Subject: Camera robot for our alarm subscribers

Hello,

We run a home alarm service. When a sensor trips, subscribers want to look round the house from their phones, and a fixed camera shows one room. We need a small camera robot that drives indoors, tilts its head, sees in the dark and carries speech both ways over 2.4 GHz Wi-Fi. We expect to take 20,000 a year.

It parks in a dock that we already supply. The bay takes a robot 135 mm wide, 120 mm long and 135 mm high, with the head at any angle. Two sprung pins, 26.8 mm apart about the centreline, enter under the nose from the front and press upward with 0.4 N each. They touch it 19 mm behind its front, at 12 to 15 mm above the floor, and give 5 V at 1 A. An infrared receiver looks up on the centreline, 41 mm behind the front.

The robot should weigh no more than 350 g, run for two hours away from the dock, and recharge within eight hours while it keeps watching. It should do 250 mm/s on a hard floor, turn on the spot and get over rug edges 10 mm high. The camera must look from 10 degrees below level to straight up, with a 720p picture by day and in a dark room.

Homes have children and pets. Somebody will push the head by hand, and it must work normally afterwards. Rooms reach 35 °C. The battery needs papers to IEC 62133-2. It stands in living rooms, so the finish matters.

We give the robot away with a contract, so our aim is 58 euros ex works, tooling apart, and we review that price every year.

Regards,
Purchasing, home alarm service

The designer's answer:

## What the house asks of it

- **Driving.** At 300 g the robot weighs 2.9 N. Turning on the spot scrubs the tracks sideways. The weight rests under the wheels, 27 mm from the middle. With a grip of 1, each belt must pull 2.94 N × 27 / 97.5 = 0.81 N.
- **Head.** I estimate 41 g. Even if all of it sat at the face, 44.5 mm from the tilt axis, it would ask 0.018 N m.
- **A hand on the head.** A 10 N push at the face gives 0.45 N m. That is more than twice the 0.2 N m peak of a micro servo that fits the neck.
- **Energy.** Two hours at an average of 4.8 W is 9.6 Wh. If a fifth stays in the cell at the cut-off, it must hold 12.0 Wh.

## Getting over the rug

| Running gear | Result |
|---|---|
| Two wheels and a castor | To roll over a 10 mm edge the castor must be over 20 mm across. The inside of the body starts 11.5 mm up, so the castor takes over 8 mm of its 22 mm height |
| Four wheels, two motors | The second pair needs a gear train or chain on each side |
| Two tracks | One belt drives both wheels of a side and bridges the gap between them. Chosen |

The tracks also pan the camera. A panning servo standing under the neck would add 20 mm, case and collar, to a height of about 115 mm and use up the 135 mm limit. In the body it would take the board's place. It would also work against the price.

## Packing a body 26 mm deep

The two gearmotors are 32 mm long and lie in line across the front. Their faces are at 43 mm from the centre, which leaves 22 mm between their tails for the leads. The cell, 18.6 × 68 mm, lies across the rear between side frames 75 mm apart. The board lies low, from under the motors to just ahead of the cell.

I also consider one motor in front and one at the rear, with the cell between them. The cell leaves only 3.4 mm of the inside height, so a board 45 mm long would have no place.

One 3,400 mAh cell holds 12.2 Wh. A cheaper one of 2,600 mAh holds 9.4 Wh, too little even without the charge that stays in it at the cut-off. A second cell would double the run, but it brings the robot to 350 g, with nothing to spare, needs another 18.6 mm of depth and costs more.

## Tracks

Each wheel has 15 pockets at a 9 mm pitch, so a turn moves the belt 135 mm. At 140 rpm that is 315 mm/s. Rated torque is 0.015 N m at a pitch radius of 21.5 mm, or 0.70 N per belt. Turning takes 0.81 N, so it draws briefly on the peak torque. Peak torque gives 4.2 N from both belts, more than the robot's weight.

The silicone belt has 27 lugs. It is moulded 240 mm long at mid-thickness and stretched to 243 mm, 1.3 per cent, over fixed axles, which then stand 22.5 mm above the floor. The fixed centres save a tensioner. A 2 mm flange on each wheel runs between two rows of lugs and keeps the belt on.

The motor's 3 mm shaft only turns and centres the sprocket. A collar on the frame and a socket in the cover catch it after 0.1 mm of sideways movement, so knocks bypass the gearbox.

Frames, covers, wheels and belts are each the same piece left and right. One tool serves both sides, which the price aim asks for.

## Tilting the head, and letting a hand win

| Place of the servo | Result |
|---|---|
| In the body, with a link | Over 120° of travel an equal-armed link loses half its lever at both ends |
| In the head | Takes room from the boards and adds 11 g to what it lifts |
| In the neck, on the axis | Direct drive, nothing to adjust. Chosen |

The servo gives 0.065 N m rated and 0.2 N m peak, against 0.018 N m at most. Its spline turns the head through a clutch. A 22 N wave spring presses two notches onto two teeth with 30° flanks at 8.1 mm radius. Without friction it starts to ride out at 22 × 8.1 × tan 30° = 103 N mm. Friction on flanks and keys should raise this to about 0.26 N m, just over the servo's peak. That is an estimate still to be tested.

Two teeth seat every 180°, so within the 125° between the hard stops there is only one right position. A sweep from stop to stop reseats a slipped head and finds the zero.

The other side turns on a hollow pivot, 12 mm outside and 9 mm inside, in an acetal bush. The harness passes through it.

## Heat in a closed head

I estimate 1.9 W in the head with the lamp lit. A bent aluminium plate 1 mm thick takes the processor's heat and spreads it close under the roof. The hinge cap that carries the processor board is PC, because ABS has less margin there.

## Materials and processes at 20,000 a year

| Pieces | Material | Process | What it asks of the shape |
|---|---|---|---|
| Shells, frames, covers, neck halves, head base, hood, lens bezel | ABS | Injection moulding; the hood has two holes drilled | Draft, thin ribs, hooks formed through windows |
| Sprockets, idlers, clutch hub, pivot bush | Acetal | Injection moulding | Parting at a flange or edge |
| Clutch ring | PA6 | Injection moulding | Notches and bore from one side |
| Hinge cap, light guides | PC | Injection moulding | Tapered pegs and stems |
| Belts, microphone boot | Silicone | Compression moulding | Must strip off the core |
| Charging contacts | Brass C260, gold-plated | Stamping and bending | Constant 0.3 mm strip |
| Spring retainer | Stainless 301 | Stamping | Flat disc |
| Heat sink | Aluminium 1050-H14 | Stamping, bending, anodising | Relief slots beside the bent tongue |
| Battery pad | Foam | Die cutting | Flat |
| Three boards | FR4 | Etching, placing, reflow | Parts on both faces of the body and camera boards |

The main bought parts are standard ones: N20 gearmotors with encoders, a metal-geared micro servo, a protected 18650 cell, a 5-megapixel camera whose filter passes 850 nm, an infrared lamp, a speaker, a microphone, a wave spring, pins and screws.

## Wires through a moving joint

Eight fine wires run from the body board up the neck, through the pivot and into the head. Ribs grip them on both sides of the joint, so the length between takes the twist. A flat cable joins the two head boards. Motors, servo, speaker and cell have keyed plugs. Harness, servo lead and flat cable have slack, so that top and hood can be lifted before unplugging.

## Assembly and service

1. Close the neck round servo and harness. Fit bush and clutch, swing the head base up under them, then add cap, processor board, heat sink and the hood with its camera board.
2. Screw the neck to the upper shell from below.
3. Load the lower shell with speaker, board, drives and cell, then connect the plugs.
4. Close the body with four screws from below.
5. Slide on the wheels, stretch on the belts and snap on the covers.

The same four screws give access to the cell.

## Check against the brief

| Target | Verdict |
|---|---|
| 135 × 120 × 135 mm, any head angle | Met: 119 wide, under 103 long, under 116 high |
| 350 g | Met: 300 g |
| Two hours | To be tested with a new cell: the cut-off is set from its discharge curve, at 3.0 V or more, to leave at most a fifth of the energy in it, so 3.4 Ah × 3.6 V × 0.8 / 4.8 W = 2.04 h. Missed with an aged one: at 80 per cent of its capacity it gives 1.6 h. To keep two hours then, the average draw must fall to 3.9 W |
| Recharge in 8 h while watching | To be tested: 3.4 Ah / 0.5 A = 6.8 h, plus the slow end of the charge and what the controller draws. If the controller takes its full 0.1 A, the 0.4 A left needs 8.5 h, a miss: in the dock it must be throttled to well under 0.07 A. The head's 1.9 W / 5 V = 0.38 A, before its converter's loss, fits in the other 0.5 A from the dock; the speaker's 0.15 A on top doesn't, so the controller lowers the charging current to 0.3 A while it plays |
| 250 mm/s | Met: 315 mm/s |
| Turn on the spot | Met for short turns: 0.81 N per belt at a grip of 1, against a peak of 2.1 N. Above a grip of 0.86 the rated 0.70 N is exceeded, so the controller must limit the turning time |
| 10 mm rug edge | To be tested: pull suffices, grip decides |
| 10° down to 90° up | Met: 15° down to 105° |
| Head pushed by hand | To be tested, with the clutch |
| Dock | Met: contacts 26.8 mm apart, 13.6 mm up, 18.9 mm behind the front; infrared link 40.6 mm behind it |
| 720p, day and dark | Day met: a sensor of 2592 × 1944 pixels and a 720p processor, against 1280 × 720; reach in the dark to be tested |
| 2.4 GHz Wi-Fi and speech | To be tested in houses, once the radio module, which isn't in the model yet, has its place |
| 35 °C rooms | Missed on the estimate: the camera reaches 64 °C, which is within its limit of 70 °C, but its image is specified as stable only to 50 °C, so the camera board needs a better heat path. Whether the cell stays below the 45 °C allowed for charging must be worked out |
| IEC 62133-2 | To be confirmed with the cell's papers |
| Finish for living rooms | To be tested on the first mouldings; no screw shows from above |
| 58 euros | Not costed: parts, moulding and assembly must be priced before release. Served by one servo, shared left and right pieces, fixed belt centres and snapped covers; the dearer 3,400 mAh cell works against it |

Weak spots that stay open:

- The clutch's margin over the servo depends on friction. If it slips below 0.2 N m, it needs a stronger spring or steeper flanks.
- The gap between belt and cover is open to dust; a wear test must show whether the bearings need seals.
- The body's flanks are only 3.7 mm above the floor beside the belts, so deep pile will drag. The buyer must be asked how deep the rugs are.
- A belt that slackens can only be replaced, so its moulded length must be set from measured creep.

One is a hazard: the gaps on both sides of each belt are open to hair too, and a belt can pull a child's hair with 2.1 N. No cover seals a running belt against hair, so the controller stops the drive when an encoder shows that a belt stalls (a mere jump in current also comes at a rug edge). It then turns both belts back 50 mm to slacken the hair, cuts the current and waits for a new command; a second stall on the way back cuts it at once. This must be proved before release with strands of hair at both edges of the belt.

design.py (build123d, millimetres) builds the pieces and their assembly, and ends with product, the parts list, where each made piece names the folder of its shop programs. Its other words: bodies: what moves as one, the first standing still; joins: how the copies of a body hold; joints: a tree, each at 0 in the pose drawn; couples: gears, screws, belts and cables; followers: pushed along until they touch; rolls: how it runs on the floor; cables: drawn only; order: each copy with the way it comes from, and how far; show: about six seconds of the product at work; along: threaded on before the wire is fixed; limbs: a latch, tab or flap that bends as part of its piece; yearly: how many are made in a year; spec: the ratings, loads, sizes and flows of such a product; drives: what moves each axis; tools: tool points with their payload. Part 1 of 2:

FILE: design.py
"""A tracked home camera robot. It looks along -y; its own left is +x."""

import functools
import math

from build123d import *


UP, DOWN, AHEAD, ASTERN, LEFT, RIGHT = (0, 0, 1), (0, 0, -1), (0, -1, 0), (0, 1, 0), (1, 0, 0), (-1, 0, 0)
SIDES = (1, -1)  # left and right
DRAFT, BOSS_DRAFT = 0.75, 1.25  # degrees on ribs and wells, and on screw bosses
RIB, ROOT = 1.2, 0.6  # a rib's thickness, and the round in inside corners
PLAY = 0.1  # each side of a piece that is only located

# Thread-forming screws: thread, head diameter, head height
BIG_SCREW, SMALL_SCREW = (2, 3.8, 1.6), (1.7, 3.2, 1.4)
BIG_PILOT, BIG_CLEAR, BIG_BOSS, PILOT_DEEP = 1.6, 2.3, 4.4, 7
SMALL_PILOT, SMALL_CLEAR, SMALL_BOSS, SMALL_WELL = 1.35, 2, 3.8, 3.5

# Tracks
LUG_PITCH, TEETH, LUGS_BETWEEN = 9, 15, 6  # the one pitch of wheels and fitted belt, at its mid-thickness; pockets of a wheel; pitches from axle to axle
AXLE_Z, AXLE_Y = 22, LUGS_BETWEEN * LUG_PITCH / 2  # the axles lie at y = -AXLE_Y (sprockets) and +AXLE_Y (idlers)
BELT_X, BELT_W, BELT_T = 48.75, 14.5, 2
LUGS = 2 * LUGS_BETWEEN + TEETH
LUG_R, LUG_SUNK, LUG_ROOT = 2.7, 0.3, 1.5  # a lug is a round whose centre lies this far inside the belt's back, and the blend at its root
GROOVES_A_LUG, GROOVE_W, GROOVE_DEEP, TREAD_RIM = 8, 0.55, 0.4, 0.6
BELT_IN_R = AXLE_Z - BELT_T  # the belt is drawn as moulded: the wheels stretch it 1.3 % to their pitch
WHEEL_R = TEETH * LUG_PITCH / (2 * math.pi) - BELT_T / 2
POCKET_PLAY, FLANGE_T, GAP_FLARE = 0.2, 2, 0.5  # a flange in the middle of each wheel runs in a flared gap between two rows of lugs
WHEEL_W, RIM_IN_R, WEB, HUB_D, SPOKES = 13, 16.6, 2.6, 6, 5
HUB_X, END_PLAY = (46.1, 54.3), 0.2
POD_COLLAR, SKIRT_X, JOURNAL_D = (15.4, 12.8), 45, 5.8  # the sprocket's bearings on frame and cover, which take knocks off the motor's shaft
PIN_D, PIN_L, PIN_X, KNURL = 3, 18, 39.3, (3.2, 6)  # the idler's pin; its knurl's diameter and length

# Side cover and the frame behind it
COVER_X, COVER_R, COVER_EDGE, COVER_WALL = (56.4, 59.5), 18.8, 2.2, 2
WINDOW, WINDOW_AT, WINDOW_CORNER = (5.2, 2.4), 7.5, 0.5
SHOE, SHOE_R, SHOE_T, POST = (24, 2.4), 17.4, 1.3, (6.2, 4)  # slide shoes behind the belt's free runs, and the hollow post between them
HOOK_W, HOOK_T, BARB, LATCH_GAP = 4.4, 1.3, 0.8, 0.2
FRAME_X, PLATE_T, FRAME_T, FRAME_R = 37.5, 2, 1.6, 15.5  # FRAME_T: the walls of pod and tower
TOWER, TOWER_X = (10.6, 19), 48.9
MOTOR_X = 43  # the gearbox's front

# N20 gearmotor with encoder
MOTOR_W, MOTOR_H, GEARBOX_L, CAN_L, MOTOR_L = 12, 10, 9, 15, 32
SHAFT_D, SHAFT_FLAT, SHAFT_L, PILOT_D, MOTOR_HOLES = 3, 2.5, 10, 4, 9

# Body: a stadium round the two axles, which flares from the waist to the flanks
WAIST_R, WAIST_HALF, FLARE_R, BODY_HALF, SHELL_WALL = 13, 12, 75, 41, 2
LIP_R, LIP_HALF, TONGUE_H = 14, 36, 1.5
FLOOR_Z, DECK_Z = AXLE_Z - WAIST_R, AXLE_Z + WAIST_R
BODY_SCREWS = [(s * x, y) for x, y in ((34.2, -37.1), (18.4, 34.4)) for s in SIDES]
BODY_WELL, SEAT = 4.1, 1.6  # SEAT: plastic under a screw's head
PAIR_X = (13.4, -13.4)  # charging contacts and buttons
RECESS_W, RECESS_Y, RECESS_Z, RECESS_CORNER = 5, -26.6, 13.1, 0.7
CONTACT, CONTACT_Y, CONTACT_T, TAIL_W, TAIL_OVER = (4.6, 6), -30.6, 0.3, 1, 0.3
TAIL_PITCH, TAIL_HOLE = CONTACT[0] - CONTACT_T, TAIL_W + 0.2
BUTTON_Y, BUTTON_W, BUTTON_SLIT, BUTTON_SUNK, BUTTON_T, PIP_PROUD = (-16.6, -8.9), 5, 0.8, 0.3, 0.9, 0.6
CHARGE_LIGHT, DOCK_LINK, STATUS_LIGHT = (0, -16.7), (0, -8.9), (-20.5, -15.5)
PIPE_TIP, PIPE_BODY = (2.2, 2), (3.2, 2.6)  # diameter and length of a light pipe's two steps
PIPE_SEAT, PIPE_WINDOW, STATUS_SEAT_Z = PIPE_BODY[0] + 2 * PLAY, PIPE_TIP[0] + 2 * PLAY, 33.4
BOARD_Z, BOARD_T, BOARD_HALF, BOARD_Y = 14.6, 1.6, 30.5, (-34, 11)
BOARD_SCREWS = [(s * 27, y) for y in (-16.5, 7.5) for s in SIDES]
SWITCH, SWITCH_H, SWITCH_TRAVEL, NUB_GAP = (4.2, 3.2, 1.8), 2.5, 0.2, 0.1
CELL_D, CELL_L, CELL_Y, CRADLE_X = 18.6, 68, 21.8, (-26, -7.5, 7.5, 26)  # protected 18650
CELL_ROOM = (19, 68.8)
PAD, PAD_CORNER = (20, 10, 2.5), 1  # foam over the cell, squeezed by a third
SPEAKER, SPEAKER_Y, SPEAKER_RIM = (18, 13, 3), 33.6, 1.3
VENTS, VENT_W, VENT_PITCH = 5, 1.2, 2.6

# Neck
TILT_Y, TILT_Z, TILT_RANGE = 14.5, 65, (-15, 105)
UP_STOP = TILT_RANGE[1] + 3
NECK_HALF, FOOT_HALF, BARREL_R, NAPE_LEAN, NECK_EDGE, NECK_DRAFT = 12.7, 11, 10.9, 17, 1.4, 1
NECK_WALL, FOOT_Z, FOOT_SCREW_X, WIRE_WAY = 1.6, 29, 8.8, (9, 7)
SERVO, SERVO_LEAN = (23, 9, 18), 25  # length, width and height of the case
COLLAR, SPLINE, SPLINE_TEETH = (7.4, 2.1), (4.8, 2.8), 15
TRUNNION_D, TRUNNION_BORE, HARNESS_D, HARNESS_GRIP = 12, 9, 1.5, 1.3
RING_D, RING_PLAY, BUSH_X, BUSH_EDGE = 18.4, 0.15, (13, 17.2), 0.4  # clutch ring and pivot bush in the drum's trough
TROUGH_R, TROUGH_FLARE = RING_D / 2 + RING_PLAY, 4
RING_KEY, KEY_FLANK, KEY_PLAY = (3, 1), 20, 0.1  # two opposed keys, in trough and cap, on which the ring slides

# Overload clutch: a wave spring presses the ring's notches on the hub's teeth. They ride out at about 0.26 N m, just over the servo's peak,
# so that only a hand or a fall slips it. Two teeth seat every 180 degrees: once within the 125 between the stops
CLUTCH_TEETH, TOOTH_R, TOOTH_TOP, TOOTH_H, FLANK = 2, (7.4, 9), 1.6, 0.7, 30
SLEEVE_D, CLUTCH_WEB, CLUTCH_RING_W, RETAINER_T, RETAINER_HOLE = 9.6, 1.1, 2.9, 0.5, 2.2
WAVE_SPRING = (14, 11, 2.2)  # outside, inside and fitted height; it is 5 high when free

# Head: sizes at its middle, and how they change toward the sides
HEAD_HALF, HEAD_WALL, SIDE_LEAN, HOOD_EDGE, BELLY_EDGE = 26.5, 1.7, (0.6, 1.25), 2.6, 2.2
FACE_Y, FACE_BOW = -29.4, 60
RIDGE_Z, RIDGE_SOFT, ROOF_RISE, ROOF_FALL = 95.7, 8, 4.5, 6
KEEL_Z, KEEL_RISE, BACK_BULGE = 54, 5.4, 4
BROW, CHIN = (9, 4), (10, 4)  # radii in the middle and at the sides
BELLY = [(-40, 59.2), (-24, 59.2), (-14, 59.4), (-2, 62), (9, 67.5), (17.5, 74), (24, 83.5), (27.3, 92.5), (31.5, 104)]  # y, z: the polygon that guides the side's lower edge
SEAM = [(-19.6, 59.4), (-17.7, 61.5), (-16.5, 66), (-14, 71.6), (-9.4, 76.7), (-3.8, 80.3), (2.4, 82.5), (10.6, 83.7), (17.9, 84.8), (22.7, 86.5), (25.9, 88.8), (28.5, 92)]  # y, z: where hood and base meet
DRUM_R, DRUM_HALF, DRUM_EDGE, DRUM_END = 11, 21.5, 0.8, 1.2
LENS, LENS_D, LENS_RIM, LENS_FLOOR, APERTURE = (0, 73.4), 18.4, (20, -30), (14, -26), 3.7  # rim and floor: diameter, y
LENS_BLEND = 4
LAMP, LAMP_D, SENSOR, MIC, MIC_HOLE = (19.2, 79), 8.6, (-20.2, 76.2), (0, 60.2), 1
BASE_LEAN = 35  # the base leaves its mould, and its screws stand, at this angle from plumb
SLOT_HALF, SLOT_Y, CAP_X, CAP_Y, CAP_W = NECK_HALF + 0.2, (-24, DRUM_R + 0.4), 15.4, (-13.2, 12.4), 4.4  # in the hinge's frame
CAP_Z, CAP_T, SADDLE, STOP_W = (11.3, 14.2), 1.2, (2.6, 15), 22
SHROUD_Y = (SLOT_Y[0] - RIB, SLOT_Y[1] + HEAD_WALL)  # the wall round the slot
CAP_SCREWS = [(s * CAP_X, y) for s in SIDES for y in CAP_Y]
CAP_PEGS, PEG_D = [(s * 16.2, -s * 7.4) for s in SIDES], 1.4  # they locate the processor board
HOOD_SCREW, HOOD_SEAT, HOOD_PILOT, LUG_W = (21, -20.2), 14.3, 5.4, 3.6  # in the hinge's frame
GUIDE = (6, 21)  # in the hinge's frame
FACE_BOARD_Y, HEAD_BOARD_T, FACE_SCREWS = -20, 1, [(-14, 82.5), (14, 65.5)]
FACE_BOARD = [(5, 57.4), (18.4, 62), (18.4, 73.4), (23.2, 73.4), (23.2, 85), (8, 88.5)]  # x, z of its left half
BEZEL_PLATE_Y, BEZEL_FLOOR, SENSOR_SEAT_Y, MIC_SEAT_Y = (-22.2, -21), 1.2, -23.6, -23.2
CPU_BOARD_X, CPU_BOARD_L = (-19.5, 21), 32
PROCESSOR, CHIP = (0, 1), (10, 10, 0.9)
SINK_T, SINK_BEND, SINK_FOOT, SINK_TOP, SINK_LEAN = 1, 1.5, 14, 13.8, BASE_LEAN - ROOF_RISE  # the heat sink's top lies about 0.9 under the roof
SINK_WING, SINK_DROOP, SINK_CORNER = (14, 38), 15, 2
RELIEF_Y, RELIEF_SIDE, RELIEF_CORNER = 2.5, 0.7, 0.6  # the slots beside its tongue: where they end, and how far they reach to each side of a wing's bend
DRIVER_HOLE, DRIVER_AT = 5.5, (7.4, 6.6)  # in each wing, over the cap's rear screw
CAMERA_BODY, CAMERA_BARREL, CAMERA_H, HARNESS_X = (8.5, 8.5, 3.4), 7, 4.6, -21.2
CAMERA_TAIL, CAMERA_SOCKET, CAMERA_PLUG = (14.2, 6, 0.15), (2.6, 7.8, 0.9), (1.4, 6, 0.6)  # the tail reaches from the lens to the middle of its plug

# Sockets on the boards: ways and place in the board's own frame
BODY_SOCKETS = {"left": (6, (13.4, -14)), "right": (6, (-13.4, -14)), "harness": (8, (0, -2.5)), "servo": (3, (0, 4.5)), "speaker": (2, (19.5, 7.5))}
BATTERY_SOCKET, HEAD_SOCKET, CPU_FLEX, FACE_FLEX, ANTENNA_SOCKET = (-18.5, 6), (-11.5, -2.5), (0, -11.5), (0, 82), (11.6, -8)
SH_HEADER, SH_MATED, XH_HEADER, XH_MATED, XH_PITCH = (2.9, 4.25), 6.3, (9.9, 5.75, 7), 9.8, 2.5  # JST SH and XH, top entry
FLEX_WAYS, FLEX_SOCKET = 20, (14.1, 5.6, 2)


def sin(a):
    return math.sin(math.radians(a))


def cos(a):
    return math.cos(math.radians(a))


def tan(a):
    return math.tan(math.radians(a))


HINGE = Plane((0, TILT_Y, TILT_Z), x_dir=LEFT, z_dir=(0, -sin(BASE_LEAN), cos(BASE_LEAN)))  # y toward the tail, z into the head
TILT_AXIS = Axis((0, TILT_Y, TILT_Z), RIGHT)
SPINE = Plane((0, TILT_Y, TILT_Z), x_dir=(0, sin(SERVO_LEAN), cos(SERVO_LEAN)), z_dir=LEFT)  # x up the neck, z along the tilt axis
CPU_PLANE = HINGE.offset(CAP_Z[1])
FACE_PLANE = Plane((0, FACE_BOARD_Y + HEAD_BOARD_T, 0), x_dir=LEFT, z_dir=AHEAD)  # y is the height
NECK_SCREWS = [(7, 32.2), (-7, 32.2), (TILT_Y + 7.8 * sin(SERVO_LEAN), TILT_Z + 7.8 * cos(SERVO_LEAN))]  # y, z
SINK_HEEL = (SINK_FOOT / 2 * cos(SINK_LEAN), SINK_FOOT / 2 * sin(SINK_LEAN))  # y, z: where the heat sink's foot meets its leg
NECK_IN, SPIGOT = NECK_HALF - NECK_WALL, 0.8
HUB_AT = NECK_IN + COLLAR[1] + 0.1  # the clutch, from the servo outward
CLUTCH_RING_AT = HUB_AT + CLUTCH_WEB + PLAY
SPRING_AT = CLUTCH_RING_AT + CLUTCH_WEB
RETAINER_AT = SPRING_AT + WAVE_SPRING[2]
KEY_AT, TROUGH_END = CLUTCH_RING_AT + TOOTH_H + 0.25, CLUTCH_RING_AT + CLUTCH_RING_W + TOOTH_H + 0.4  # the keys clear the hub's teeth, and the ring has room to lift


def pin(at, way, d, length, draft=DRAFT):
    """A round boss or hole, d across at its start, that narrows along its way (widens, if draft is negative)."""
    plane = Plane(at, z_dir=way)
    return Solid.make_cone(d / 2, d / 2 - length * tan(draft), length, plane) if draft else Solid.make_cylinder(d / 2, length, plane)


def pad(at, way, size, length, draft=DRAFT, corner=0):
    """The same with a rectangular section; size[0] lies along x."""
    with BuildPart() as block:
        with BuildSketch(Plane(at, x_dir=LEFT, z_dir=way)):
            RectangleRounded(*size, corner) if corner else Rectangle(*size)
        extrude(amount=length, taper=draft)
    return block.part.solid()


# ---------------------------------------------------------------- body shells


def waist(inset, half):
    """The body's section: x across the robot, y outward from the line through the axles."""
    with BuildSketch() as section:
        Rectangle(2 * half, 2 * WAIST_R, align=(Align.CENTER, Align.MIN))
        with Locations((0, WAIST_R + FLARE_R)):
            SlotCenterToCenter(2 * WAIST_HALF, 2 * (FLARE_R + inset), mode=Mode.SUBTRACT)
    return section.face()


def round_the_axles(section, side):
    """A section carried over the top (side 1) or under the bottom (-1) of both axles."""
    face = Plane((0, -AXLE_Y, AXLE_Z), x_dir=LEFT, z_dir=(0, -side, 0)) * section
    nose = Solid.revolve(face, 90, Axis((0, -AXLE_Y, AXLE_Z), (side, 0, 0)))
    return Solid.extrude(face, (0, 2 * AXLE_Y, 0)).fuse(nose, nose.mirror(Plane.XZ))


@functools.cache
def body_half(inset, side):
    return round_the_axles(waist(inset, BODY_HALF), side)


def shell_wall(side):
    """The plain wall of a shell, with a groove at each end that traps a side frame."""
    a, b, floor, lean = FRAME_X - PLAY, FRAME_X + PLATE_T + PLAY, FRAME_R + PLAY, 0.1
    with BuildSketch() as wall:
        with Locations(Location(), Rot(0, 180, 0)):
            Polygon((a - RIB - lean, COVER_R), (a - RIB, LIP_R), (a - lean, LIP_R), (a, floor), (b, floor), (b + lean, LIP_R), (BODY_HALF - 3 * lean, LIP_R), (BODY_HALF + lean, COVER_R + 1.6), align=None)
        add(waist(0, BODY_HALF), mode=Mode.INTERSECT)
        add(waist(0, a) - waist(SHELL_WALL, a))
        fillet(wall.vertices().filter_by(lambda v: a - RIB - lean < abs(v.X) < a - RIB and v.Y > LIP_R), ROOT)
    return round_the_axles(wall.face(), side)


def seam_band(outer, inner, half, height):
    """The strip between two insets along the front and rear seam."""
    band = waist(outer, half) - waist(inner, half)
    return [Solid.extrude(Pos(0, s * AXLE_Y, AXLE_Z) * Rot(0, 0, 90 - s * 90) * band.face(), (0, 0, height)) for s in SIDES]


def speaker_room(play=0):
    """The speaker's seat; it flares behind the speaker, toward the seam."""
    length, high, thick = SPEAKER
    face, back, top = SPEAKER_Y + thick / 2 + play, SPEAKER_Y - thick / 2 - play, high / 2 + play
    with BuildPart() as room:
        with BuildSketch(Plane.YZ):
            with Locations((0, AXLE_Z)):
                Polygon((face, -top), (face, top), (back, top), (back - 0.8, 0), (back, -top), align=None)
        extrude(amount=length / 2 + PLAY, both=True)
    return room.part


def baffle(way):
    """Two cheeks and a ledge, which close the room between the speaker's rim and the slots off from the rest of the body."""
    face = SPEAKER_Y + SPEAKER[2] / 2
    cheeks = [pad((x, face + 3, AXLE_Z), way, (RIB, 6.4), 12, -DRAFT) for x in CRADLE_X[1:3]]
    return cheeks + [pad((0, face + 0.4, AXLE_Z + way[2] * (SPEAKER[1] / 2 - SPEAKER_RIM)), way, (2 * CRADLE_X[2], 1.2), 6, -DRAFT)]


def cell_room():
    d, length = CELL_ROOM
    return pin((-length / 2, CELL_Y, AXLE_Z + (d - CELL_D) / 2), LEFT, d, length, 0)


def lower_recesses():
    """What is sunk into the lower shell from below: the screws' wells, and the ways of the dock's pins."""
    wells = [pin((x, y, AXLE_Z - SEAT), DOWN, BODY_WELL, AXLE_Z, -0.6) for x, y in BODY_SCREWS]
    return wells + [pad((x, RECESS_Y - 8, RECESS_Z), DOWN, (RECESS_W, 16), 8, -DRAFT, RECESS_CORNER) for x in PAIR_X]


def make_lower_shell():
    inner, tip, root = FLOOR_Z + SHELL_WALL, *BUTTON_Y
    tongue_top = FLOOR_Z + BUTTON_SUNK + BUTTON_T
    with BuildPart() as fittings:
        add([pin((x, y, AXLE_Z), DOWN, BODY_WELL + 2, AXLE_Z, -0.6) for x, y in BODY_SCREWS])
        add([pad((x, y + math.copysign(6, y), AXLE_Z - 1), DOWN, (RIB, 8), AXLE_Z, -0.6) for x, y in BODY_SCREWS])
        add([pin((x, y, BOARD_Z), DOWN, SMALL_BOSS, 10, -BOSS_DRAFT) for x, y in BOARD_SCREWS])
        add([pad((x, RECESS_Y - 6, BOARD_Z), DOWN, (RECESS_W + 2.8, 16.4), 8, -DRAFT) for x in PAIR_X])
        add(pin((*CHARGE_LIGHT, inner + 2), DOWN, PIPE_SEAT + 2, 4, -DRAFT))
        add([pad((x, CELL_Y + 6, AXLE_Z - 4), DOWN, (RIB - 0.2, 31), 12, -DRAFT) for x in CRADLE_X])
        add([pad((s * (CELL_ROOM[1] / 2 + 1), CELL_Y, AXLE_Z - 5), DOWN, (1.6, 8), 12, -DRAFT) for s in SIDES])
        add(baffle(DOWN))
        add([pad((s * (SPEAKER[0] / 2 + 0.75), SPEAKER_Y, AXLE_Z - 4), DOWN, (RIB - 0.2, SPEAKER[2]), 8, -DRAFT) for s in SIDES])
        add(cell_room(), mode=Mode.SUBTRACT)
        add(speaker_room(), mode=Mode.SUBTRACT)
        add(body_half(SHELL_WALL / 2, -1), mode=Mode.INTERSECT)
    with BuildPart() as shell:
        add(shell_wall(-1))
        add(seam_band(SHELL_WALL / 2 + PLAY, SHELL_WALL, LIP_HALF, TONGUE_H))
        add(fittings.part)
        add(lower_recesses(), mode=Mode.SUBTRACT)
        add([pin((x, y, AXLE_Z), DOWN, BIG_CLEAR, 3, 0) for x, y in BODY_SCREWS], mode=Mode.SUBTRACT)
        add([pin((x, y, BOARD_Z), DOWN, SMALL_PILOT, 5.5, 0) for x, y in BOARD_SCREWS], mode=Mode.SUBTRACT)
        add([pad((x, CONTACT_Y, RECESS_Z), UP, (RECESS_W, CONTACT[1] + 3 * PLAY), BOARD_Z - RECESS_Z, -8) for x in PAIR_X], mode=Mode.SUBTRACT)  # the board's contacts drop into these windows
        # Power and reset buttons: tongues in a shallow recess, thinned from inside, each with a nub under its switch
        with BuildSketch(Plane.XY.offset(FLOOR_Z + BUTTON_SUNK)) as recess:
            with Locations([(x, (tip + root) / 2) for x in PAIR_X]):
                SlotCenterToCenter(root - tip, BUTTON_W, rotation=90)
        extrude(amount=-1, mode=Mode.SUBTRACT)
        with BuildSketch(Plane.XY.offset(tongue_top)) as free:
            add(recess.sketch_local)
            with Locations((0, root - 0.6)):
                Rectangle(40, 10, align=(Align.CENTER, Align.MIN), mode=Mode.SUBTRACT)
        extrude(amount=SHELL_WALL, mode=Mode.SUBTRACT)
        with BuildSketch(Plane.XY.offset(FLOOR_Z)):
            add(free.sketch_local)
            with Locations([(x, (tip + root) / 2) for x in PAIR_X]):
                SlotCenterToCenter(root - tip, BUTTON_W - 2 * BUTTON_SLIT, rotation=90, mode=Mode.SUBTRACT)
        extrude(amount=SHELL_WALL, mode=Mode.SUBTRACT)
        add([pin((x, tip, FLOOR_Z + BUTTON_SUNK), DOWN, 3, BUTTON_SUNK + PIP_PROUD, 35) for x in PAIR_X])
        add([pin((x, tip, tongue_top), UP, 1.8, BOARD_Z - SWITCH_H - NUB_GAP - tongue_top, 3) for x in PAIR_X])
        add([pin((x, root, FLOOR_Z), UP, 1.4, SHELL_WALL, 0) for x in PAIR_X], mode=Mode.SUBTRACT)
        # Openings of the charge light and of the infrared link to the dock
        add([pin((*CHARGE_LIGHT, FLOOR_Z), UP, PIPE_WINDOW, SHELL_WALL, 0), pin((*CHARGE_LIGHT, FLOOR_Z), UP, 4, 0.4, 65)], mode=Mode.SUBTRACT)
        add(pin((*CHARGE_LIGHT, inner), UP, PIPE_SEAT, 3, 0), mode=Mode.SUBTRACT)
        add([pin((*DOCK_LINK, FLOOR_Z), UP, 3.2, SHELL_WALL, 0), pin((*DOCK_LINK, FLOOR_Z), UP, 4.6, 0.8, 45)], mode=Mode.SUBTRACT)
    return shell.part


def neck_pocket(wall=0):
    size = (2 * (NECK_HALF + PLAY + wall), 2 * (FOOT_HALF + PLAY + wall))
    return pad((0, 0, FOOT_Z - wall), UP, size, 10, -0.6, NECK_EDGE + wall)


def sound_slots():
    return [pad(((k - (VENTS - 1) / 2) * VENT_PITCH, SPEAKER_Y + 6.9, AXLE_Z + 3), UP, (VENT_W, 8), 10, -DRAFT) for k in range(VENTS)]


def make_upper_shell():
    with BuildPart() as fittings:
        add(neck_pocket(SEAT))
        add([pin((x, y, AXLE_Z), UP, BIG_BOSS, 18, -DRAFT) for x, y in BODY_SCREWS])
        add([pad((x, y + math.copysign(5.5, y), AXLE_Z + 2), UP, (RIB - 0.2, 8), 16, -DRAFT) for x, y in BODY_SCREWS])
        add(pin((*STATUS_LIGHT, STATUS_SEAT_Z - PIPE_BODY[1]), UP, PIPE_SEAT + 2, 6, -DRAFT))
        add([pad((x, SPEAKER_Y + 2, AXLE_Z + 4), UP, (RIB - 0.2, 10), 10, -DRAFT) for x in CRADLE_X[1:3]])
        add([pad((x, CELL_Y, AXLE_Z + 5), UP, (RIB - 0.2, 20), 12, -DRAFT) for x in CRADLE_X[::3]])
        add(baffle(UP))
        add(seam_band(0, SHELL_WALL + PLAY, WAIST_HALF, TONGUE_H + PLAY), mode=Mode.SUBTRACT)
        add(cell_room(), mode=Mode.SUBTRACT)
        add(speaker_room(PLAY), mode=Mode.SUBTRACT)
        add(body_half(SHELL_WALL / 2, 1), mode=Mode.INTERSECT)
    with BuildPart() as shell:
        add(shell_wall(1))
        add(seam_band(SHELL_WALL / 2, SHELL_WALL + 0.5, LIP_HALF + 0.2, TONGUE_H + PLAY), mode=Mode.SUBTRACT)
        add(fittings.part)
        add(neck_pocket(), mode=Mode.SUBTRACT)
        add(pad((0, 0, FOOT_Z), DOWN, WIRE_WAY, SEAT, 0, 2), mode=Mode.SUBTRACT)
        add([pin((s * FOOT_SCREW_X, 0, FOOT_Z), DOWN, BIG_CLEAR, SEAT, 0) for s in SIDES], mode=Mode.SUBTRACT)
        add([pin((x, y, AXLE_Z), UP, BIG_PILOT, PILOT_DEEP, 0) for x, y in BODY_SCREWS], mode=Mode.SUBTRACT)
        add([pin((x, y, AXLE_Z + PILOT_DEEP), UP, BIG_PILOT, 3.4 if y < 0 else 1.7, 3) for x, y in BODY_SCREWS], mode=Mode.SUBTRACT)  # cored out to the wall
        add([pin((*STATUS_LIGHT, STATUS_SEAT_Z), UP, PIPE_WINDOW, 4, 0), pin((*STATUS_LIGHT, STATUS_SEAT_Z), DOWN, PIPE_SEAT, 4, 0)], mode=Mode.SUBTRACT)
        add(sound_slots(), mode=Mode.SUBTRACT)
    return shell.part


def make_contact():
    """A gold bridge that is soldered to the bare board by two tails; its shoulders stand on the board's underside, at z = 0."""
    t, half, low, top = CONTACT_T, CONTACT[0] / 2, RECESS_Z - BOARD_Z, BOARD_T + TAIL_OVER
    with BuildPart() as contact:
        with BuildSketch(Plane.XZ):
            with BuildLine():
                outer = FilletPolyline((-half, top), (-half, low), (half, low), (half, top), radius=2 * t)
                inner = FilletPolyline((t - half, top), (t - half, low + t), (half - t, low + t), (half - t, top), radius=t)
                Line(outer @ 0, inner @ 0)
                Line(outer @ 1, inner @ 1)
            make_face()
        extrude(amount=CONTACT[1] / 2, both=True)
        with GridLocations(0, CONTACT[1] + TAIL_W, 1, 2):
            Box(*CONTACT, top, align=(Align.CENTER, Align.CENTER, Align.MIN), mode=Mode.SUBTRACT)
    return contact.part


def make_light_pipe(reach=0):
    """The tip points to +z from the shoulder; reach lengthens it toward its lamp."""
    with BuildPart() as pipe:
        add(pin((0, 0, 0), UP, *PIPE_TIP))
        add(pin((0, 0, 0), DOWN, *PIPE_BODY, 0))
        chamfer(pipe.edges().filter_by(GeomType.CIRCLE).filter_by(lambda e: abs(e.center().Z) < 0.01).sort_by(SortBy.RADIUS)[-1], 0.2)
        if reach:
            add(pin((0, 0, -PIPE_BODY[1]), DOWN, PIPE_BODY[0] - 0.4, reach))
    return pipe.part


def make_status_guide():
    return make_light_pipe(STATUS_SEAT_Z - PIPE_BODY[1] - BOARD_Z - BOARD_T - 1.3)  # it ends 0.5 over the lamp


def make_cell_pad():
    with BuildPart() as foam:
        with BuildSketch():
            RectangleRounded(*PAD[:2], PAD_CORNER)
        extrude(amount=PAD[2])
    return foam.part


def make_body_board():
    with BuildPart() as board:
        with BuildSketch():
            with Locations((0, sum(BOARD_Y) / 2)):
                RectangleRounded(2 * BOARD_HALF, BOARD_Y[1] - BOARD_Y[0], 2)
            with Locations(BOARD_SCREWS):
                Circle(SMALL_CLEAR / 2, mode=Mode.SUBTRACT)
            with Locations([(x, CONTACT_Y) for x in PAIR_X]), GridLocations(TAIL_PITCH, 0, 2, 1):
                Circle(TAIL_HOLE / 2, mode=Mode.SUBTRACT)
            with Locations(DOCK_LINK), GridLocations(2.54, 0, 2, 1):
                Circle(0.45, mode=Mode.SUBTRACT)
            with Locations((BATTERY_SOCKET[0], BATTERY_SOCKET[1] + 0.5)), GridLocations(XH_PITCH, 0, 3, 1):
                Circle(0.475, mode=Mode.SUBTRACT)
        extrude(amount=BOARD_T)
    return board.part


# ---------------------------------------------------------------- tracks; in these pieces z points outward and x to the rear


def frame_rooms(grow=0):
    """The insides of the motor's pod and of the tower that the cover hooks into."""
    pod = pad((-AXLE_Y, 0, MOTOR_X - FRAME_X + grow), DOWN, (MOTOR_W + 2 * (PLAY + grow), MOTOR_H + 2 * (PLAY + grow)), MOTOR_X - FRAME_X + grow, -DRAFT, grow)
    high, wall = TOWER_X - FRAME_X - FRAME_T + grow, FRAME_T - grow
    return [pod, pad((0, 0, high), DOWN, [s - 2 * wall for s in TOWER], high, -DRAFT, grow)]


def make_side_frame():
    face, floor = MOTOR_X - FRAME_X, PIN_X - FRAME_X
    with BuildPart() as frame:
        with BuildSketch():
            SlotCenterToCenter(2 * (AXLE_Y - PLAY), 2 * FRAME_R)
        extrude(amount=PLATE_T)
        add(frame_rooms(FRAME_T))
        add(pin((AXLE_Y, 0, HUB_X[0] - END_PLAY - FRAME_X), DOWN, HUB_D + 0.6, 7, -DRAFT))
        fillet([edge for wire in frame.faces().sort_by(SortBy.AREA)[-2].inner_wires() for edge in wire.edges()], ROOT)
        add(pad((0, 0, PLATE_T), UP, (2 * AXLE_Y, RIB), 1.8))
        add([pad((AXLE_Y, 0, PLATE_T), UP, size, 1.8) for size in ((RIB, 24), (24, RIB))])
        # The collar round the motor's screws stops the sprocket, and lies inside its skirt; the peg centres the cover
        add(pin((-AXLE_Y, 0, BELT_X - WEB / 2 - END_PLAY - FRAME_X), DOWN, POD_COLLAR[0], BELT_X - WEB / 2 - END_PLAY - FRAME_X - PLATE_T, -0.55))
        add(pin((0, 0, TOWER_X - FRAME_X), UP, POST[1], 2.2))
        chamfer(frame.edges().filter_by(GeomType.CIRCLE).group_by(Axis.Z)[-1] + frame.edges().filter_by(GeomType.CIRCLE).filter_by(lambda e: abs(2 * e.radius - POD_COLLAR[0]) < 0.001), 0.3)
        add(pin((-AXLE_Y, 0, face + FRAME_T), UP, POD_COLLAR[1], 4, -DRAFT), mode=Mode.SUBTRACT)
        add(frame_rooms(), mode=Mode.SUBTRACT)
        add(pin((AXLE_Y, 0, floor), UP, PIN_D, 8, 0), mode=Mode.SUBTRACT)
        add(pin((AXLE_Y, 0, HUB_X[0] - END_PLAY - FRAME_X), DOWN, PIN_D + 0.6, 0.5, 45), mode=Mode.SUBTRACT)
        with BuildSketch(Plane.XY.offset(face)):  # the N20's pilot and its two M1.6 screws, which may enter 1.5 at most
            with Locations((-AXLE_Y, 0)):
                Circle(PILOT_D / 2 + PLAY)
                with GridLocations(MOTOR_HOLES, 0, 2, 1):
                    Circle(0.9)
        extrude(amount=FRAME_T, mode=Mode.SUBTRACT)
        with BuildSketch(Plane.XY.offset(TOWER_X - FRAME_X)):
            with GridLocations(0, 2 * (WINDOW_AT - WINDOW[1]) + 2 * PLAY, 1, 2):
                Rectangle(HOOK_W + 3 * PLAY, WINDOW[1])
        extrude(amount=-FRAME_T, mode=Mode.SUBTRACT)
    return frame.part


CATCH_Z = TOWER_X - FRAME_T - LATCH_GAP - COVER_X[0]


def cover_windows():
    """The way of the steel that forms each hook's barb."""
    return [pad((0, s * WINDOW_AT, CATCH_Z), UP, [v - 0.2 for v in WINDOW], 16, -0.55, WINDOW_CORNER - 0.1) for s in SIDES]


def make_side_cover():
    high, back = COVER_X[1] - COVER_X[0], WINDOW_AT - WINDOW[1] / 2
    inside = high - COVER_WALL
    with BuildPart() as cover:
        with BuildSketch():
            SlotCenterToCenter(2 * AXLE_Y, 2 * COVER_R)
        extrude(amount=high, taper=2)
        fillet(cover.faces().sort_by(Axis.Z)[-1].edges(), COVER_EDGE)
        with BuildSketch():  # the inside
            SlotCenterToCenter(2 * AXLE_Y, 2 * (COVER_R - COVER_WALL))
        extrude(amount=inside, taper=15, mode=Mode.SUBTRACT)
        fillet(cover.edges().filter_by_position(Axis.Z, inside - 0.01, inside + 0.01).filter_by(lambda e: abs(e.center().Y) < COVER_R - COVER_WALL and abs(e.center().X) < AXLE_Y + COVER_R - COVER_WALL), ROOT)
        add(pad((0, 0, inside), DOWN, (2 * AXLE_Y, 1), inside))
        add(pin((0, 0, inside), DOWN, POST[0], inside + COVER_X[0] - TOWER_X))
        add(pin((0, 0, inside), DOWN, POST[1], 10, -0.55), mode=Mode.SUBTRACT)
        mouth = HUB_X[1] + END_PLAY - COVER_X[0]
        for y, d in ((-AXLE_Y, JOURNAL_D), (AXLE_Y, PIN_D)):  # sockets that carry the sprocket's journal and the idler's pin
            add(pin((y, 0, inside), DOWN, d + 2.6, inside - mouth))
            add([pin((y, 0, inside), DOWN, d + 2 * PLAY, 5, -0.55), pin((y, 0, mouth), UP, d + 0.9, 0.5, 45)], mode=Mode.SUBTRACT)
        with BuildSketch(Plane.XY.offset(inside)):  # the shoes carry the belt over a sill, and their ends are the cover's feet on the body's flank
            RectangleRounded(SHOE[0], 2 * SHOE_R, 3.5)
            RectangleRounded(SHOE[0] - 2 * SHOE_T, 2 * (SHOE_R - SHOE_T), 3.5 - SHOE_T, mode=Mode.SUBTRACT)
            Rectangle(2 * SHOE[0], 2 * (SHOE_R - SHOE[1]), mode=Mode.SUBTRACT)
        extrude(amount=inside + COVER_X[0] - BODY_HALF, dir=DOWN, taper=0.55)
        with BuildPart() as hook:
            with BuildSketch(Plane.YZ):
                Polygon((back - HOOK_T, inside), (back - HOOK_T + 0.2, CATCH_Z - 2.2), (back, CATCH_Z - 2.2), (back + BARB + PLAY, CATCH_Z - 0.4), (back + BARB + PLAY, inside), align=None)
            extrude(amount=HOOK_W, both=True)
            add(pad((0, back, inside), DOWN, (HOOK_W + 0.2, 10), 16, 0.55), mode=Mode.INTERSECT)
        add(hook.part.rotate(Axis.Z, 180))
        add(cover_windows(), mode=Mode.SUBTRACT)
    return cover.part


def along_belt(count, radius):
    """Places at this radius from the axles, at even steps along the middle of the belt's thickness; their y points outward."""
    middle = BELT_IN_R + BELT_T / 2
    places, half = [], 2 * AXLE_Y + math.pi * middle
    for k in range(count):
        turn, run = divmod(AXLE_Y + k * 2 * half / count, half)
        bend = math.degrees(max(run - 2 * AXLE_Y, 0) / middle)
        places.append(Rot(0, 0, 180 * turn) * Pos(min(run - AXLE_Y, AXLE_Y), 0) * Rot(0, 0, -bend) * Pos(0, radius))
    return places


def flange_gap():
    """The way of the wheels' flanges through the lugs, all round the belt."""
    floor, deep = FLANGE_T / 2 + PLAY, LUG_R
    with BuildSketch(Plane.YZ) as section:
        Polygon((BELT_IN_R, -floor), (BELT_IN_R, floor), (BELT_IN_R - deep, floor + GAP_FLARE), (BELT_IN_R - deep, -floor - GAP_FLARE), align=None)
    face = Pos(-AXLE_Y, 0) * section.sketch.face()
    half = [Solid.extrude(face, (2 * AXLE_Y, 0, 0)), Solid.revolve(face, 180, Axis((-AXLE_Y, 0, 0), UP))]
    return half + [run.rotate(Axis.Z, 180) for run in half]


def make_belt():
    with BuildPart() as belt:
        with BuildSketch() as side:
            SlotCenterToCenter(2 * AXLE_Y, 2 * BELT_IN_R)
            with Locations(along_belt(LUGS, BELT_IN_R + LUG_SUNK)):
                Circle(LUG_R, mode=Mode.SUBTRACT)
            opening = offset(offset(side.sketch, -LUG_ROOT), LUG_ROOT)
            SlotCenterToCenter(2 * AXLE_Y, 2 * AXLE_Z)
            add(opening, mode=Mode.SUBTRACT)
        extrude(amount=BELT_W / 2, both=True)
        add(flange_gap(), mode=Mode.SUBTRACT)
        with Locations(along_belt(LUGS * GROOVES_A_LUG, AXLE_Z)):
            Box(GROOVE_W, 2 * GROOVE_DEEP, BELT_W - 2 * TREAD_RIM, mode=Mode.SUBTRACT)
    return belt.part


@functools.cache
def wheel():
    """Rim, web and hub that sprocket and idler share; z = 0 is the belt's middle, where a flange parts two rows of teeth."""
    half, lean = WHEEL_W / 2, WHEEL_W / 2 * tan(0.6)
    low, high = (x - BELT_X for x in HUB_X)
    with BuildPart() as blank:
        with BuildSketch(Plane.XY.offset(FLANGE_T / 2)) as teeth:
            Circle(WHEEL_R)
            with PolarLocations(WHEEL_R + LUG_SUNK, TEETH, 90):
                Circle(LUG_R + POCKET_PLAY, mode=Mode.SUBTRACT)
            fillet(teeth.vertices().filter_by(lambda v: abs(v.Y) > 0.01 and math.hypot(v.X, v.Y) > WHEEL_R - 0.01), LUG_ROOT - POCKET_PLAY)
        extrude(amount=half - FLANGE_T / 2)
        draft(blank.faces().filter_by(GeomType.CYLINDER), Plane.XY.offset(FLANGE_T / 2), 0.6)
        mirror(about=Plane.XY)
        Cylinder(WHEEL_R, FLANGE_T)
        with BuildSketch(Plane.XZ) as dishes:
            Polygon((HUB_D / 2, -WEB / 2), (RIM_IN_R, -WEB / 2), (RIM_IN_R + lean, -half), (0, -half), (0, low), (HUB_D / 2 - 0.5, low), (HUB_D / 2, low + 0.5), align=None)
            Polygon((HUB_D / 2, WEB / 2), (HUB_D / 2 - lean, high), (0, high), (0, half), (RIM_IN_R + lean, half), (RIM_IN_R, WEB / 2), align=None)
            fillet(dishes.vertices().filter_by(lambda v: abs(abs(v.Y) - WEB / 2) < 0.01), ROOT)
        revolve(axis=Axis.Z, mode=Mode.SUBTRACT)
        add([pad((0, (RIM_IN_R + HUB_D / 2) / 2, WEB / 2), UP, (RIB, RIM_IN_R - HUB_D / 2 + 0.8), 2.8).rotate(Axis.Z, k * 360 / SPOKES) for k in range(SPOKES)])
    return blank.part


def make_sprocket():
    """Frame and cover hold it both ways along the axle, and after 0.1 across it: the motor's shaft only turns and centres it."""
    low, high = (x - BELT_X for x in HUB_X)
    end, skirt, bore = COVER_X[1] - COVER_WALL - END_PLAY - BELT_X, BELT_X - WEB / 2 - SKIRT_X, POD_COLLAR[0] + 2 * PLAY
    with BuildPart() as sprocket:
        add(wheel())
        add(pin((0, 0, high), UP, JOURNAL_D, end - high, 0.55))
        chamfer(sprocket.edges().sort_by(Axis.Z)[-1], 0.4)
        add(pin((0, 0, -WEB / 2), DOWN, bore + 2.8, skirt) - [pin((0, 0, -WEB / 2), DOWN, bore, skirt, -0.55), pin((0, 0, SKIRT_X - BELT_X), UP, bore + 0.7, 0.5, 45)])
        with BuildSketch(Plane.XY.offset(low)):  # the D bore is a slip fit and runs right through, so that no push reaches the shaft's end
            Circle(SHAFT_D / 2 + PLAY / 2)
            with Locations((0, SHAFT_FLAT - SHAFT_D / 2 + PLAY / 2)):
                Rectangle(SHAFT_D, SHAFT_D, align=(Align.CENTER, Align.MIN), mode=Mode.SUBTRACT)
        extrude(amount=end - low, mode=Mode.SUBTRACT)
        add([pin((0, 0, low), UP, SHAFT_D + 0.6, 0.8, 45), pin((0, 0, high), UP, SHAFT_D + 2 * PLAY, end - high, -0.55)], mode=Mode.SUBTRACT)
    return sprocket.part


def make_idler():
    low = HUB_X[0] - BELT_X
    with BuildPart() as idler:
        add(wheel())
        add([pin((0, 0, low), UP, PIN_D + PLAY, 10, 0), pin((0, 0, low), UP, PIN_D + 0.8, 0.5, 45)], mode=Mode.SUBTRACT)
    return idler.part


# ---------------------------------------------------------------- neck


def neck_block(inset, side):
    """One half of the neck, solid, less an inset all round. side 1 is the left."""
    foot, axis = Vector(-FOOT_HALF, DECK_Z), Vector(TILT_Y, TILT_Z)
    reach = axis - foot
    throat = foot + reach.rotate(Axis.Z, math.degrees(math.asin(BARREL_R / reach.length))).normalized() * math.sqrt(reach.length**2 - BARREL_R**2)
    with BuildPart() as block:
        with BuildSketch(Plane.YZ) as outline:
            Polygon((-FOOT_HALF, FOOT_Z - 4), (FOOT_HALF, FOOT_Z - 4), (FOOT_HALF, DECK_Z), (FOOT_HALF + (TILT_Z - DECK_Z) * tan(NAPE_LEAN), TILT_Z), throat, foot, align=None)
            with Locations(axis):
                Circle(BARREL_R)
            if inset:
                offset(amount=-inset, kind=Kind.INTERSECTION)
        extrude(amount=side * (NECK_HALF - inset), taper=NECK_DRAFT)
        fillet(block.faces().sort_by(Axis.X)[-1 if side > 0 else 0].edges(), max(NECK_EDGE - inset, ROOT))
        split(bisect_by=Plane((0, 0, FOOT_Z + inset), z_dir=(-side * tan(NECK_DRAFT) * bool(inset), 0, 1)))
        if not inset:  # the foot's lead-in
            chamfer(block.faces().sort_by(Axis.Z)[0].edges().filter_by(lambda e: abs(e.center().X) > 0.01), 0.6)
    return block.part


def neck_half(side, fittings):
    """The shell that both halves share, with a boss for the screw that holds it in the body."""
    with BuildPart() as inside:
        add(fittings)
        with BuildSketch(Plane.YZ.offset(side * (FOOT_SCREW_X - BIG_BOSS / 2))):
            with Locations((0, FOOT_Z)):
                RectangleRounded(BIG_BOSS - 0.4, 16.6, 1)
        extrude(amount=side * 6, taper=-DRAFT)
        add(neck_block(NECK_WALL / 2, side), mode=Mode.INTERSECT)
    with BuildPart() as half:
        add(neck_block(0, side))
        add(neck_block(NECK_WALL, side), mode=Mode.SUBTRACT)
        add(inside.part)
        add(pad((0, 0, FOOT_Z), UP, WIRE_WAY, 3, 0, 2), mode=Mode.SUBTRACT)
        add(foot_pilot(side), mode=Mode.SUBTRACT)
    return half.part


def foot_pilot(side):
    return pin((side * FOOT_SCREW_X, 0, FOOT_Z), UP, BIG_PILOT, PILOT_DEEP, 0)


def neck_wells():
    return [pin((SPIGOT + SEAT, y, z), LEFT, SMALL_WELL, NECK_HALF, -0.55) for y, z in NECK_SCREWS]


def make_left_neck():
    length, width, _ = SERVO
    middle = (width - length) / 2
    bosses = [pin((0, y, z), LEFT, SMALL_WELL + 2, NECK_HALF, -0.55) for y, z in NECK_SCREWS]
    cradle = SPINE * pad((middle, 0, 6), UP, (length + 2.4, width + 2.4), 6, -DRAFT)
    with BuildPart() as neck:
        add(neck_half(1, [*bosses, cradle]))
        add(SPINE * pad((middle, 0, NECK_IN), DOWN, (length + 2 * PLAY, width + 2 * PLAY), NECK_IN, -0.55), mode=Mode.SUBTRACT)
        add(SPINE * pad((middle, 0, 6), UP, (length + 1, width + 1), 0.6, 45), mode=Mode.SUBTRACT)
        add(SPINE * pin((0, 0, NECK_IN), UP, COLLAR[0] + 2 * PLAY, NECK_WALL, 0), mode=Mode.SUBTRACT)
        add(neck_wells(), mode=Mode.SUBTRACT)
        add([pin((0, y, z), LEFT, d, deep, 0) for y, z in NECK_SCREWS for d, deep in ((SMALL_CLEAR, 3), (SMALL_BOSS - 0.1, SPIGOT))], mode=Mode.SUBTRACT)
    return neck.part


def pivot_bore():
    return SPINE * pin((0, 0, -NECK_IN), DOWN, TRUNNION_BORE, 8, -BOSS_DRAFT)


def make_right_neck():
    length, width, height = SERVO
    back = NECK_IN - height - 2 * PLAY
    bosses = [pin((0, y, z), RIGHT, SMALL_BOSS - 0.2, NECK_HALF, -DRAFT) for y, z in NECK_SCREWS]
    rails = [SPINE * pad((-length / 2 - 0.5, s * (width / 2 - 0.7), back), DOWN, (length / 2, RIB - 0.1), 6, -DRAFT) for s in SIDES]
    jaws = [SPINE * pad((-15, s * (HARNESS_GRIP + 3) / 2, back - 0.4), DOWN, (RIB - 0.1, 3), 6, -0.55) for s in SIDES]  # they grip the harness
    with BuildPart() as neck:
        add(neck_half(-1, bosses + rails + jaws))
        add([pin((0, y, z), LEFT, SMALL_BOSS - 0.2, SPIGOT, 10) for y, z in NECK_SCREWS])
        add([pin((SPIGOT, y, z), RIGHT, SMALL_PILOT, PILOT_DEEP, 0) for y, z in NECK_SCREWS], mode=Mode.SUBTRACT)
        add(SPINE * pin((0, 0, -NECK_HALF), DOWN, TRUNNION_D, BUSH_X[1] - NECK_HALF - 0.2))  # the hollow pivot
        chamfer(neck.faces().sort_by(Axis.X)[0].edges(), 0.4)
        add(pivot_bore(), mode=Mode.SUBTRACT)
    return neck.part


def key(side, start, length, play=0):
    """A tapered key along z, which reaches into the clutch ring at +y (side 1) or -y; with play, its groove."""
    wide, deep = RING_KEY
    half, tip, root = wide / 2 + play / cos(KEY_FLANK), deep - (0 if play else RING_PLAY), 0.5
    with BuildPart() as ridge:
        with BuildSketch(Plane.XY.offset(start).rotated((0, 0, 90 - 90 * side))):
            Polygon(*((s * (half + out * tan(KEY_FLANK)), RING_D / 2 + out) for s, out in ((1, -tip), (1, root), (-1, root), (-1, -tip))), align=None)
        extrude(amount=length)
    return ridge.part


def make_pivot_bush():
    """A plain ring that floats between trunnion and trough, at any angle."""
    width = BUSH_X[1] - BUSH_X[0]
    with BuildPart() as bush:
        add(pin((0, 0, 0), UP, 2 * (TROUGH_R - PLAY), width, 0.55))
        add(pin((0, 0, width), DOWN, TRUNNION_D + 2 * PLAY, width, -0.55), mode=Mode.SUBTRACT)
        chamfer(bush.edges().filter_by(GeomType.CIRCLE), BUSH_EDGE)
    return bush.part


def clutch_teeth(foot, inner, outer, high):
    """Ridges with sloping flanks that stand on the hub's flange at the height foot; they lie between the keys."""
    half = TOOTH_TOP / 2 + TOOTH_H / tan(FLANK)
    with BuildPart() as tooth:
        with BuildSketch(Plane.XZ.offset(inner)):
            with Locations((0, foot)):
                Trapezoid(2 * half, high, FLANK, align=(Align.CENTER, Align.MIN))
        extrude(amount=outer - inner)
    return [tooth.part.rotate(Axis.Z, 45 + k * 360 / CLUTCH_TEETH) for k in range(CLUTCH_TEETH)]

def make_clutch_ring():
    with BuildPart() as ring:
        add(pin((0, 0, 0), UP, RING_D, CLUTCH_RING_W, 0.55))
        add(pin((0, 0, CLUTCH_RING_W), DOWN, SLEEVE_D + 2 * PLAY, CLUTCH_RING_W, -0.55), mode=Mode.SUBTRACT)
        add([key(s, 0, CLUTCH_RING_W, KEY_PLAY) for s in SIDES], mode=Mode.SUBTRACT)
        add(pin((0, 0, CLUTCH_WEB), UP, WAVE_SPRING[0] + 0.4, CLUTCH_RING_W, -0.55), mode=Mode.SUBTRACT)
        add(clutch_teeth(-PLAY, TOOTH_R[0] - 0.2, RING_D, TOOTH_H + 2 * PLAY), mode=Mode.SUBTRACT)
    return ring.part


def spline_points():
    """The servo's output spline."""
    return [Vector(SPLINE[0] / 2 - 0.3 * (k % 2), 0).rotate(Axis.Z, k * 180 / SPLINE_TEETH) for k in range(2 * SPLINE_TEETH)]


def make_clutch_hub():
    with BuildPart() as hub:
        add(pin((0, 0, 0), UP, 2 * TOOTH_R[1] + 0.2, CLUTCH_WEB, 0))
        add(pin((0, 0, 0), UP, SLEEVE_D, RETAINER_AT - HUB_AT, 0.55))
        chamfer(hub.edges().sort_by(Axis.Z)[-1], 0.3)
        add(clutch_teeth(CLUTCH_WEB, TOOTH_R[0], TOOTH_R[1] - 0.2, TOOTH_H))
        with BuildSketch():
            Polygon(*spline_points(), align=None)
        extrude(amount=SPLINE[1], mode=Mode.SUBTRACT)
        Cylinder(RETAINER_HOLE / 2, 10, mode=Mode.SUBTRACT)
    return hub.part


def make_spring_retainer():
    with BuildPart() as retainer:
        with BuildSketch():
            Circle(WAVE_SPRING[0] / 2)
            Circle(RETAINER_HOLE / 2, mode=Mode.SUBTRACT)
        extrude(amount=RETAINER_T)
    return retainer.part


def make_hinge_cap():
    """A lid on the wall round the neck's slot, in the hinge's frame. Its saddles hold bush and clutch ring in the trough; it carries the processor board."""
    low, high = CAP_Z
    saddle_x = CAP_X + 0.6
    with BuildPart() as saddles:
        add([pad((s * saddle_x, 0, low), DOWN, SADDLE, 7) for s in SIDES])
        add(pin((-DRUM_HALF, 0, 0), LEFT, 2 * TROUGH_R, 2 * DRUM_HALF, 0), mode=Mode.SUBTRACT)
    with BuildPart() as cap:
        with BuildSketch(Plane.XY.offset(low)):
            with Locations((0, sum(SHROUD_Y) / 2)):
                RectangleRounded(2 * (SLOT_HALF + RIB), SHROUD_Y[1] - SHROUD_Y[0], 1)
            with Locations((0, sum(CAP_Y) / 2)):
                RectangleRounded(2 * CAP_X + CAP_W, CAP_Y[1] - CAP_Y[0] + CAP_W, CAP_W / 2)
        extrude(amount=CAP_T)
        add(saddles.part)
        add(Plane.YZ * key(1, KEY_AT, saddle_x + SADDLE[0] / 2 - PLAY - KEY_AT))
        add([pad((0, y + s * (0.8 + PLAY), low), DOWN, (2 * (SLOT_HALF - PLAY), 1.6), 1.2, 15) for s, y in zip(SIDES, SLOT_Y)])  # pilots that enter the slot
        add([pin((*spot, high), DOWN, SMALL_BOSS + 0.2, high - low - CAP_T, -BOSS_DRAFT) for spot in CAP_SCREWS])
        add([pin((*spot, low + CAP_T), UP, PEG_D + 0.1, high + HEAD_BOARD_T + 0.6 - low - CAP_T) for spot in CAP_PEGS])
        chamfer(cap.edges().group_by(Axis.Z)[-1], 0.35)
        add([pin((*spot, low), UP, SMALL_CLEAR, high - low, 0) for spot in CAP_SCREWS], mode=Mode.SUBTRACT)
    return cap.part


# ---------------------------------------------------------------- head


def crown(x):
    """0 on the ridge and the keel, 1 at the sides."""
    return (math.hypot(x, RIDGE_SOFT) - RIDGE_SOFT) / (math.hypot(HEAD_HALF, RIDGE_SOFT) - RIDGE_SOFT)


def aslant(x, inset, rise):
    """An inset measured plumb where the crown slopes."""
    return inset * math.hypot(1, rise * (crown(x + 0.5) - crown(x - 0.5)))


def faired(x, guide, corners=()):
    """A closed section at x: a smooth curve inside its guiding polygon, then straight through the corners."""
    spans = len(guide) - 3
    curve = Edge.make_bspline([(x, *p) for p in guide], [0] * 3 + list(range(spans + 1)) + [spans] * 3, 3)
    rest = [guide[-1], *corners, guide[0]]
    return Wire([curve, *(Edge.make_line((x, *a), (x, *b)) for a, b in zip(rest, rest[1:]))])


def hood_section(x, inset):
    """Chin, face, brow and roof."""
    face = FACE_Y + x * x / (2 * FACE_BOW) + inset * math.hypot(1, x / FACE_BOW)
    low = KEEL_Z + KEEL_RISE * crown(x) + aslant(x, inset, KEEL_RISE)
    brow, chin = (middle + (side - middle) * crown(x) - 0.6 * inset for middle, side in (BROW, CHIN))
    keel = [(y, low - (y - SEAM[0][0]) * tan(1)) for y in (45, 10, face + 1.5 * chin, face + 0.55 * chin)]
    roof = [(y, RIDGE_Z - ROOF_FALL * crown(x) + y * tan(ROOF_RISE) - aslant(x, inset, ROOF_FALL)) for y in (face, face + 0.55 * brow, face + 1.5 * brow, 10, 45)]
    high = roof[0][1]
    return faired(x, keel + [(face, z) for z in (low + 0.55 * chin, low + 1.4 * chin, high - 1.4 * brow, high - 0.55 * brow)] + roof[1:])


def belly_section(x, inset):
    """The underside, which sweeps up to the tail."""
    guide = []
    for k, (y, z) in enumerate(BELLY):
        (y0, z0), (y1, z1) = BELLY[max(k - 1, 0)], BELLY[min(k + 1, len(BELLY) - 1)]
        slope = math.degrees(math.atan2(z1 - z0, y1 - y0))
        out = (1 - crown(x)) * (KEEL_RISE + (BACK_BULGE - KEEL_RISE) * sin(slope)) - aslant(x, inset, KEEL_RISE)
        guide.append((y + out * sin(slope), z - out * cos(slope)))
    return faired(x, guide, [(BELLY[0][0], 115)])


def lofted(section, inset):
    return Solid.make_loft([section(x, inset) for x in range(-28, 29, 4)])


def side_plane(side, inset):
    """The head's flat side, which leans a little so that both hood and base leave their moulds."""
    return Plane((side * (HEAD_HALF - inset), 0, 75), x_dir=(side * tan(SIDE_LEAN[0]), 1, 0), z_dir=(side, -tan(SIDE_LEAN[0]), -tan(SIDE_LEAN[1])))


@functools.cache
def head_body(section, inset):
    """The hood's or the base's solid form between the two sides, with its edges rounded."""
    radius = (HOOD_EDGE if section is hood_section else BELLY_EDGE) - inset
    with BuildPart() as body:
        add(lofted(section, inset))
        for side in SIDES:
            split(bisect_by=side_plane(side, inset), keep=Keep.BOTTOM)
        sides = body.faces().filter_by(GeomType.PLANE).filter_by(lambda f: abs(f.normal_at().X) > 0.9)
        fillet([face.edges().sort_by(SortBy.LENGTH)[-1] for face in sides], max(radius, 0.5))
    return body.part


def behind_seam(ahead=0):
    """All that lies behind and below the S-shaped seam."""
    with BuildPart() as region:
        with BuildSketch(Plane.YZ):
            with BuildLine():
                Spline(*SEAM)
                Polyline(SEAM[-1], (70, SEAM[-1][1] + 8), (70, 20), (SEAM[0][0] - 0.2, 20), SEAM[0])
            make_face()
        extrude(amount=50, both=True)
    return region.part.translate((0, -ahead, ahead))


def behind_tail(ahead=0):
    return Solid.make_box(54.8, 40, 16, Plane((-27.4, 20, 84))).cut(lofted(belly_section, ahead))


def below_hood(skin=0):
    """The base ends at the seam on its sides, and under the roof at the tail."""
    under_roof = head_body(hood_section, HEAD_WALL + PLAY + skin) & Solid.make_box(60, 30, 30, Plane((-30, 19, 80)))
    return behind_seam(-skin).fuse(under_roof)


def on_face(spot, y):
    return (spot[0], y, spot[1])


def face_holes():
    return [pin(on_face(LENS, LENS_RIM[1]), ASTERN, LENS_D, 9, -BOSS_DRAFT), pin(on_face(LAMP, FACE_Y), ASTERN, LAMP_D, 9, -DRAFT)]
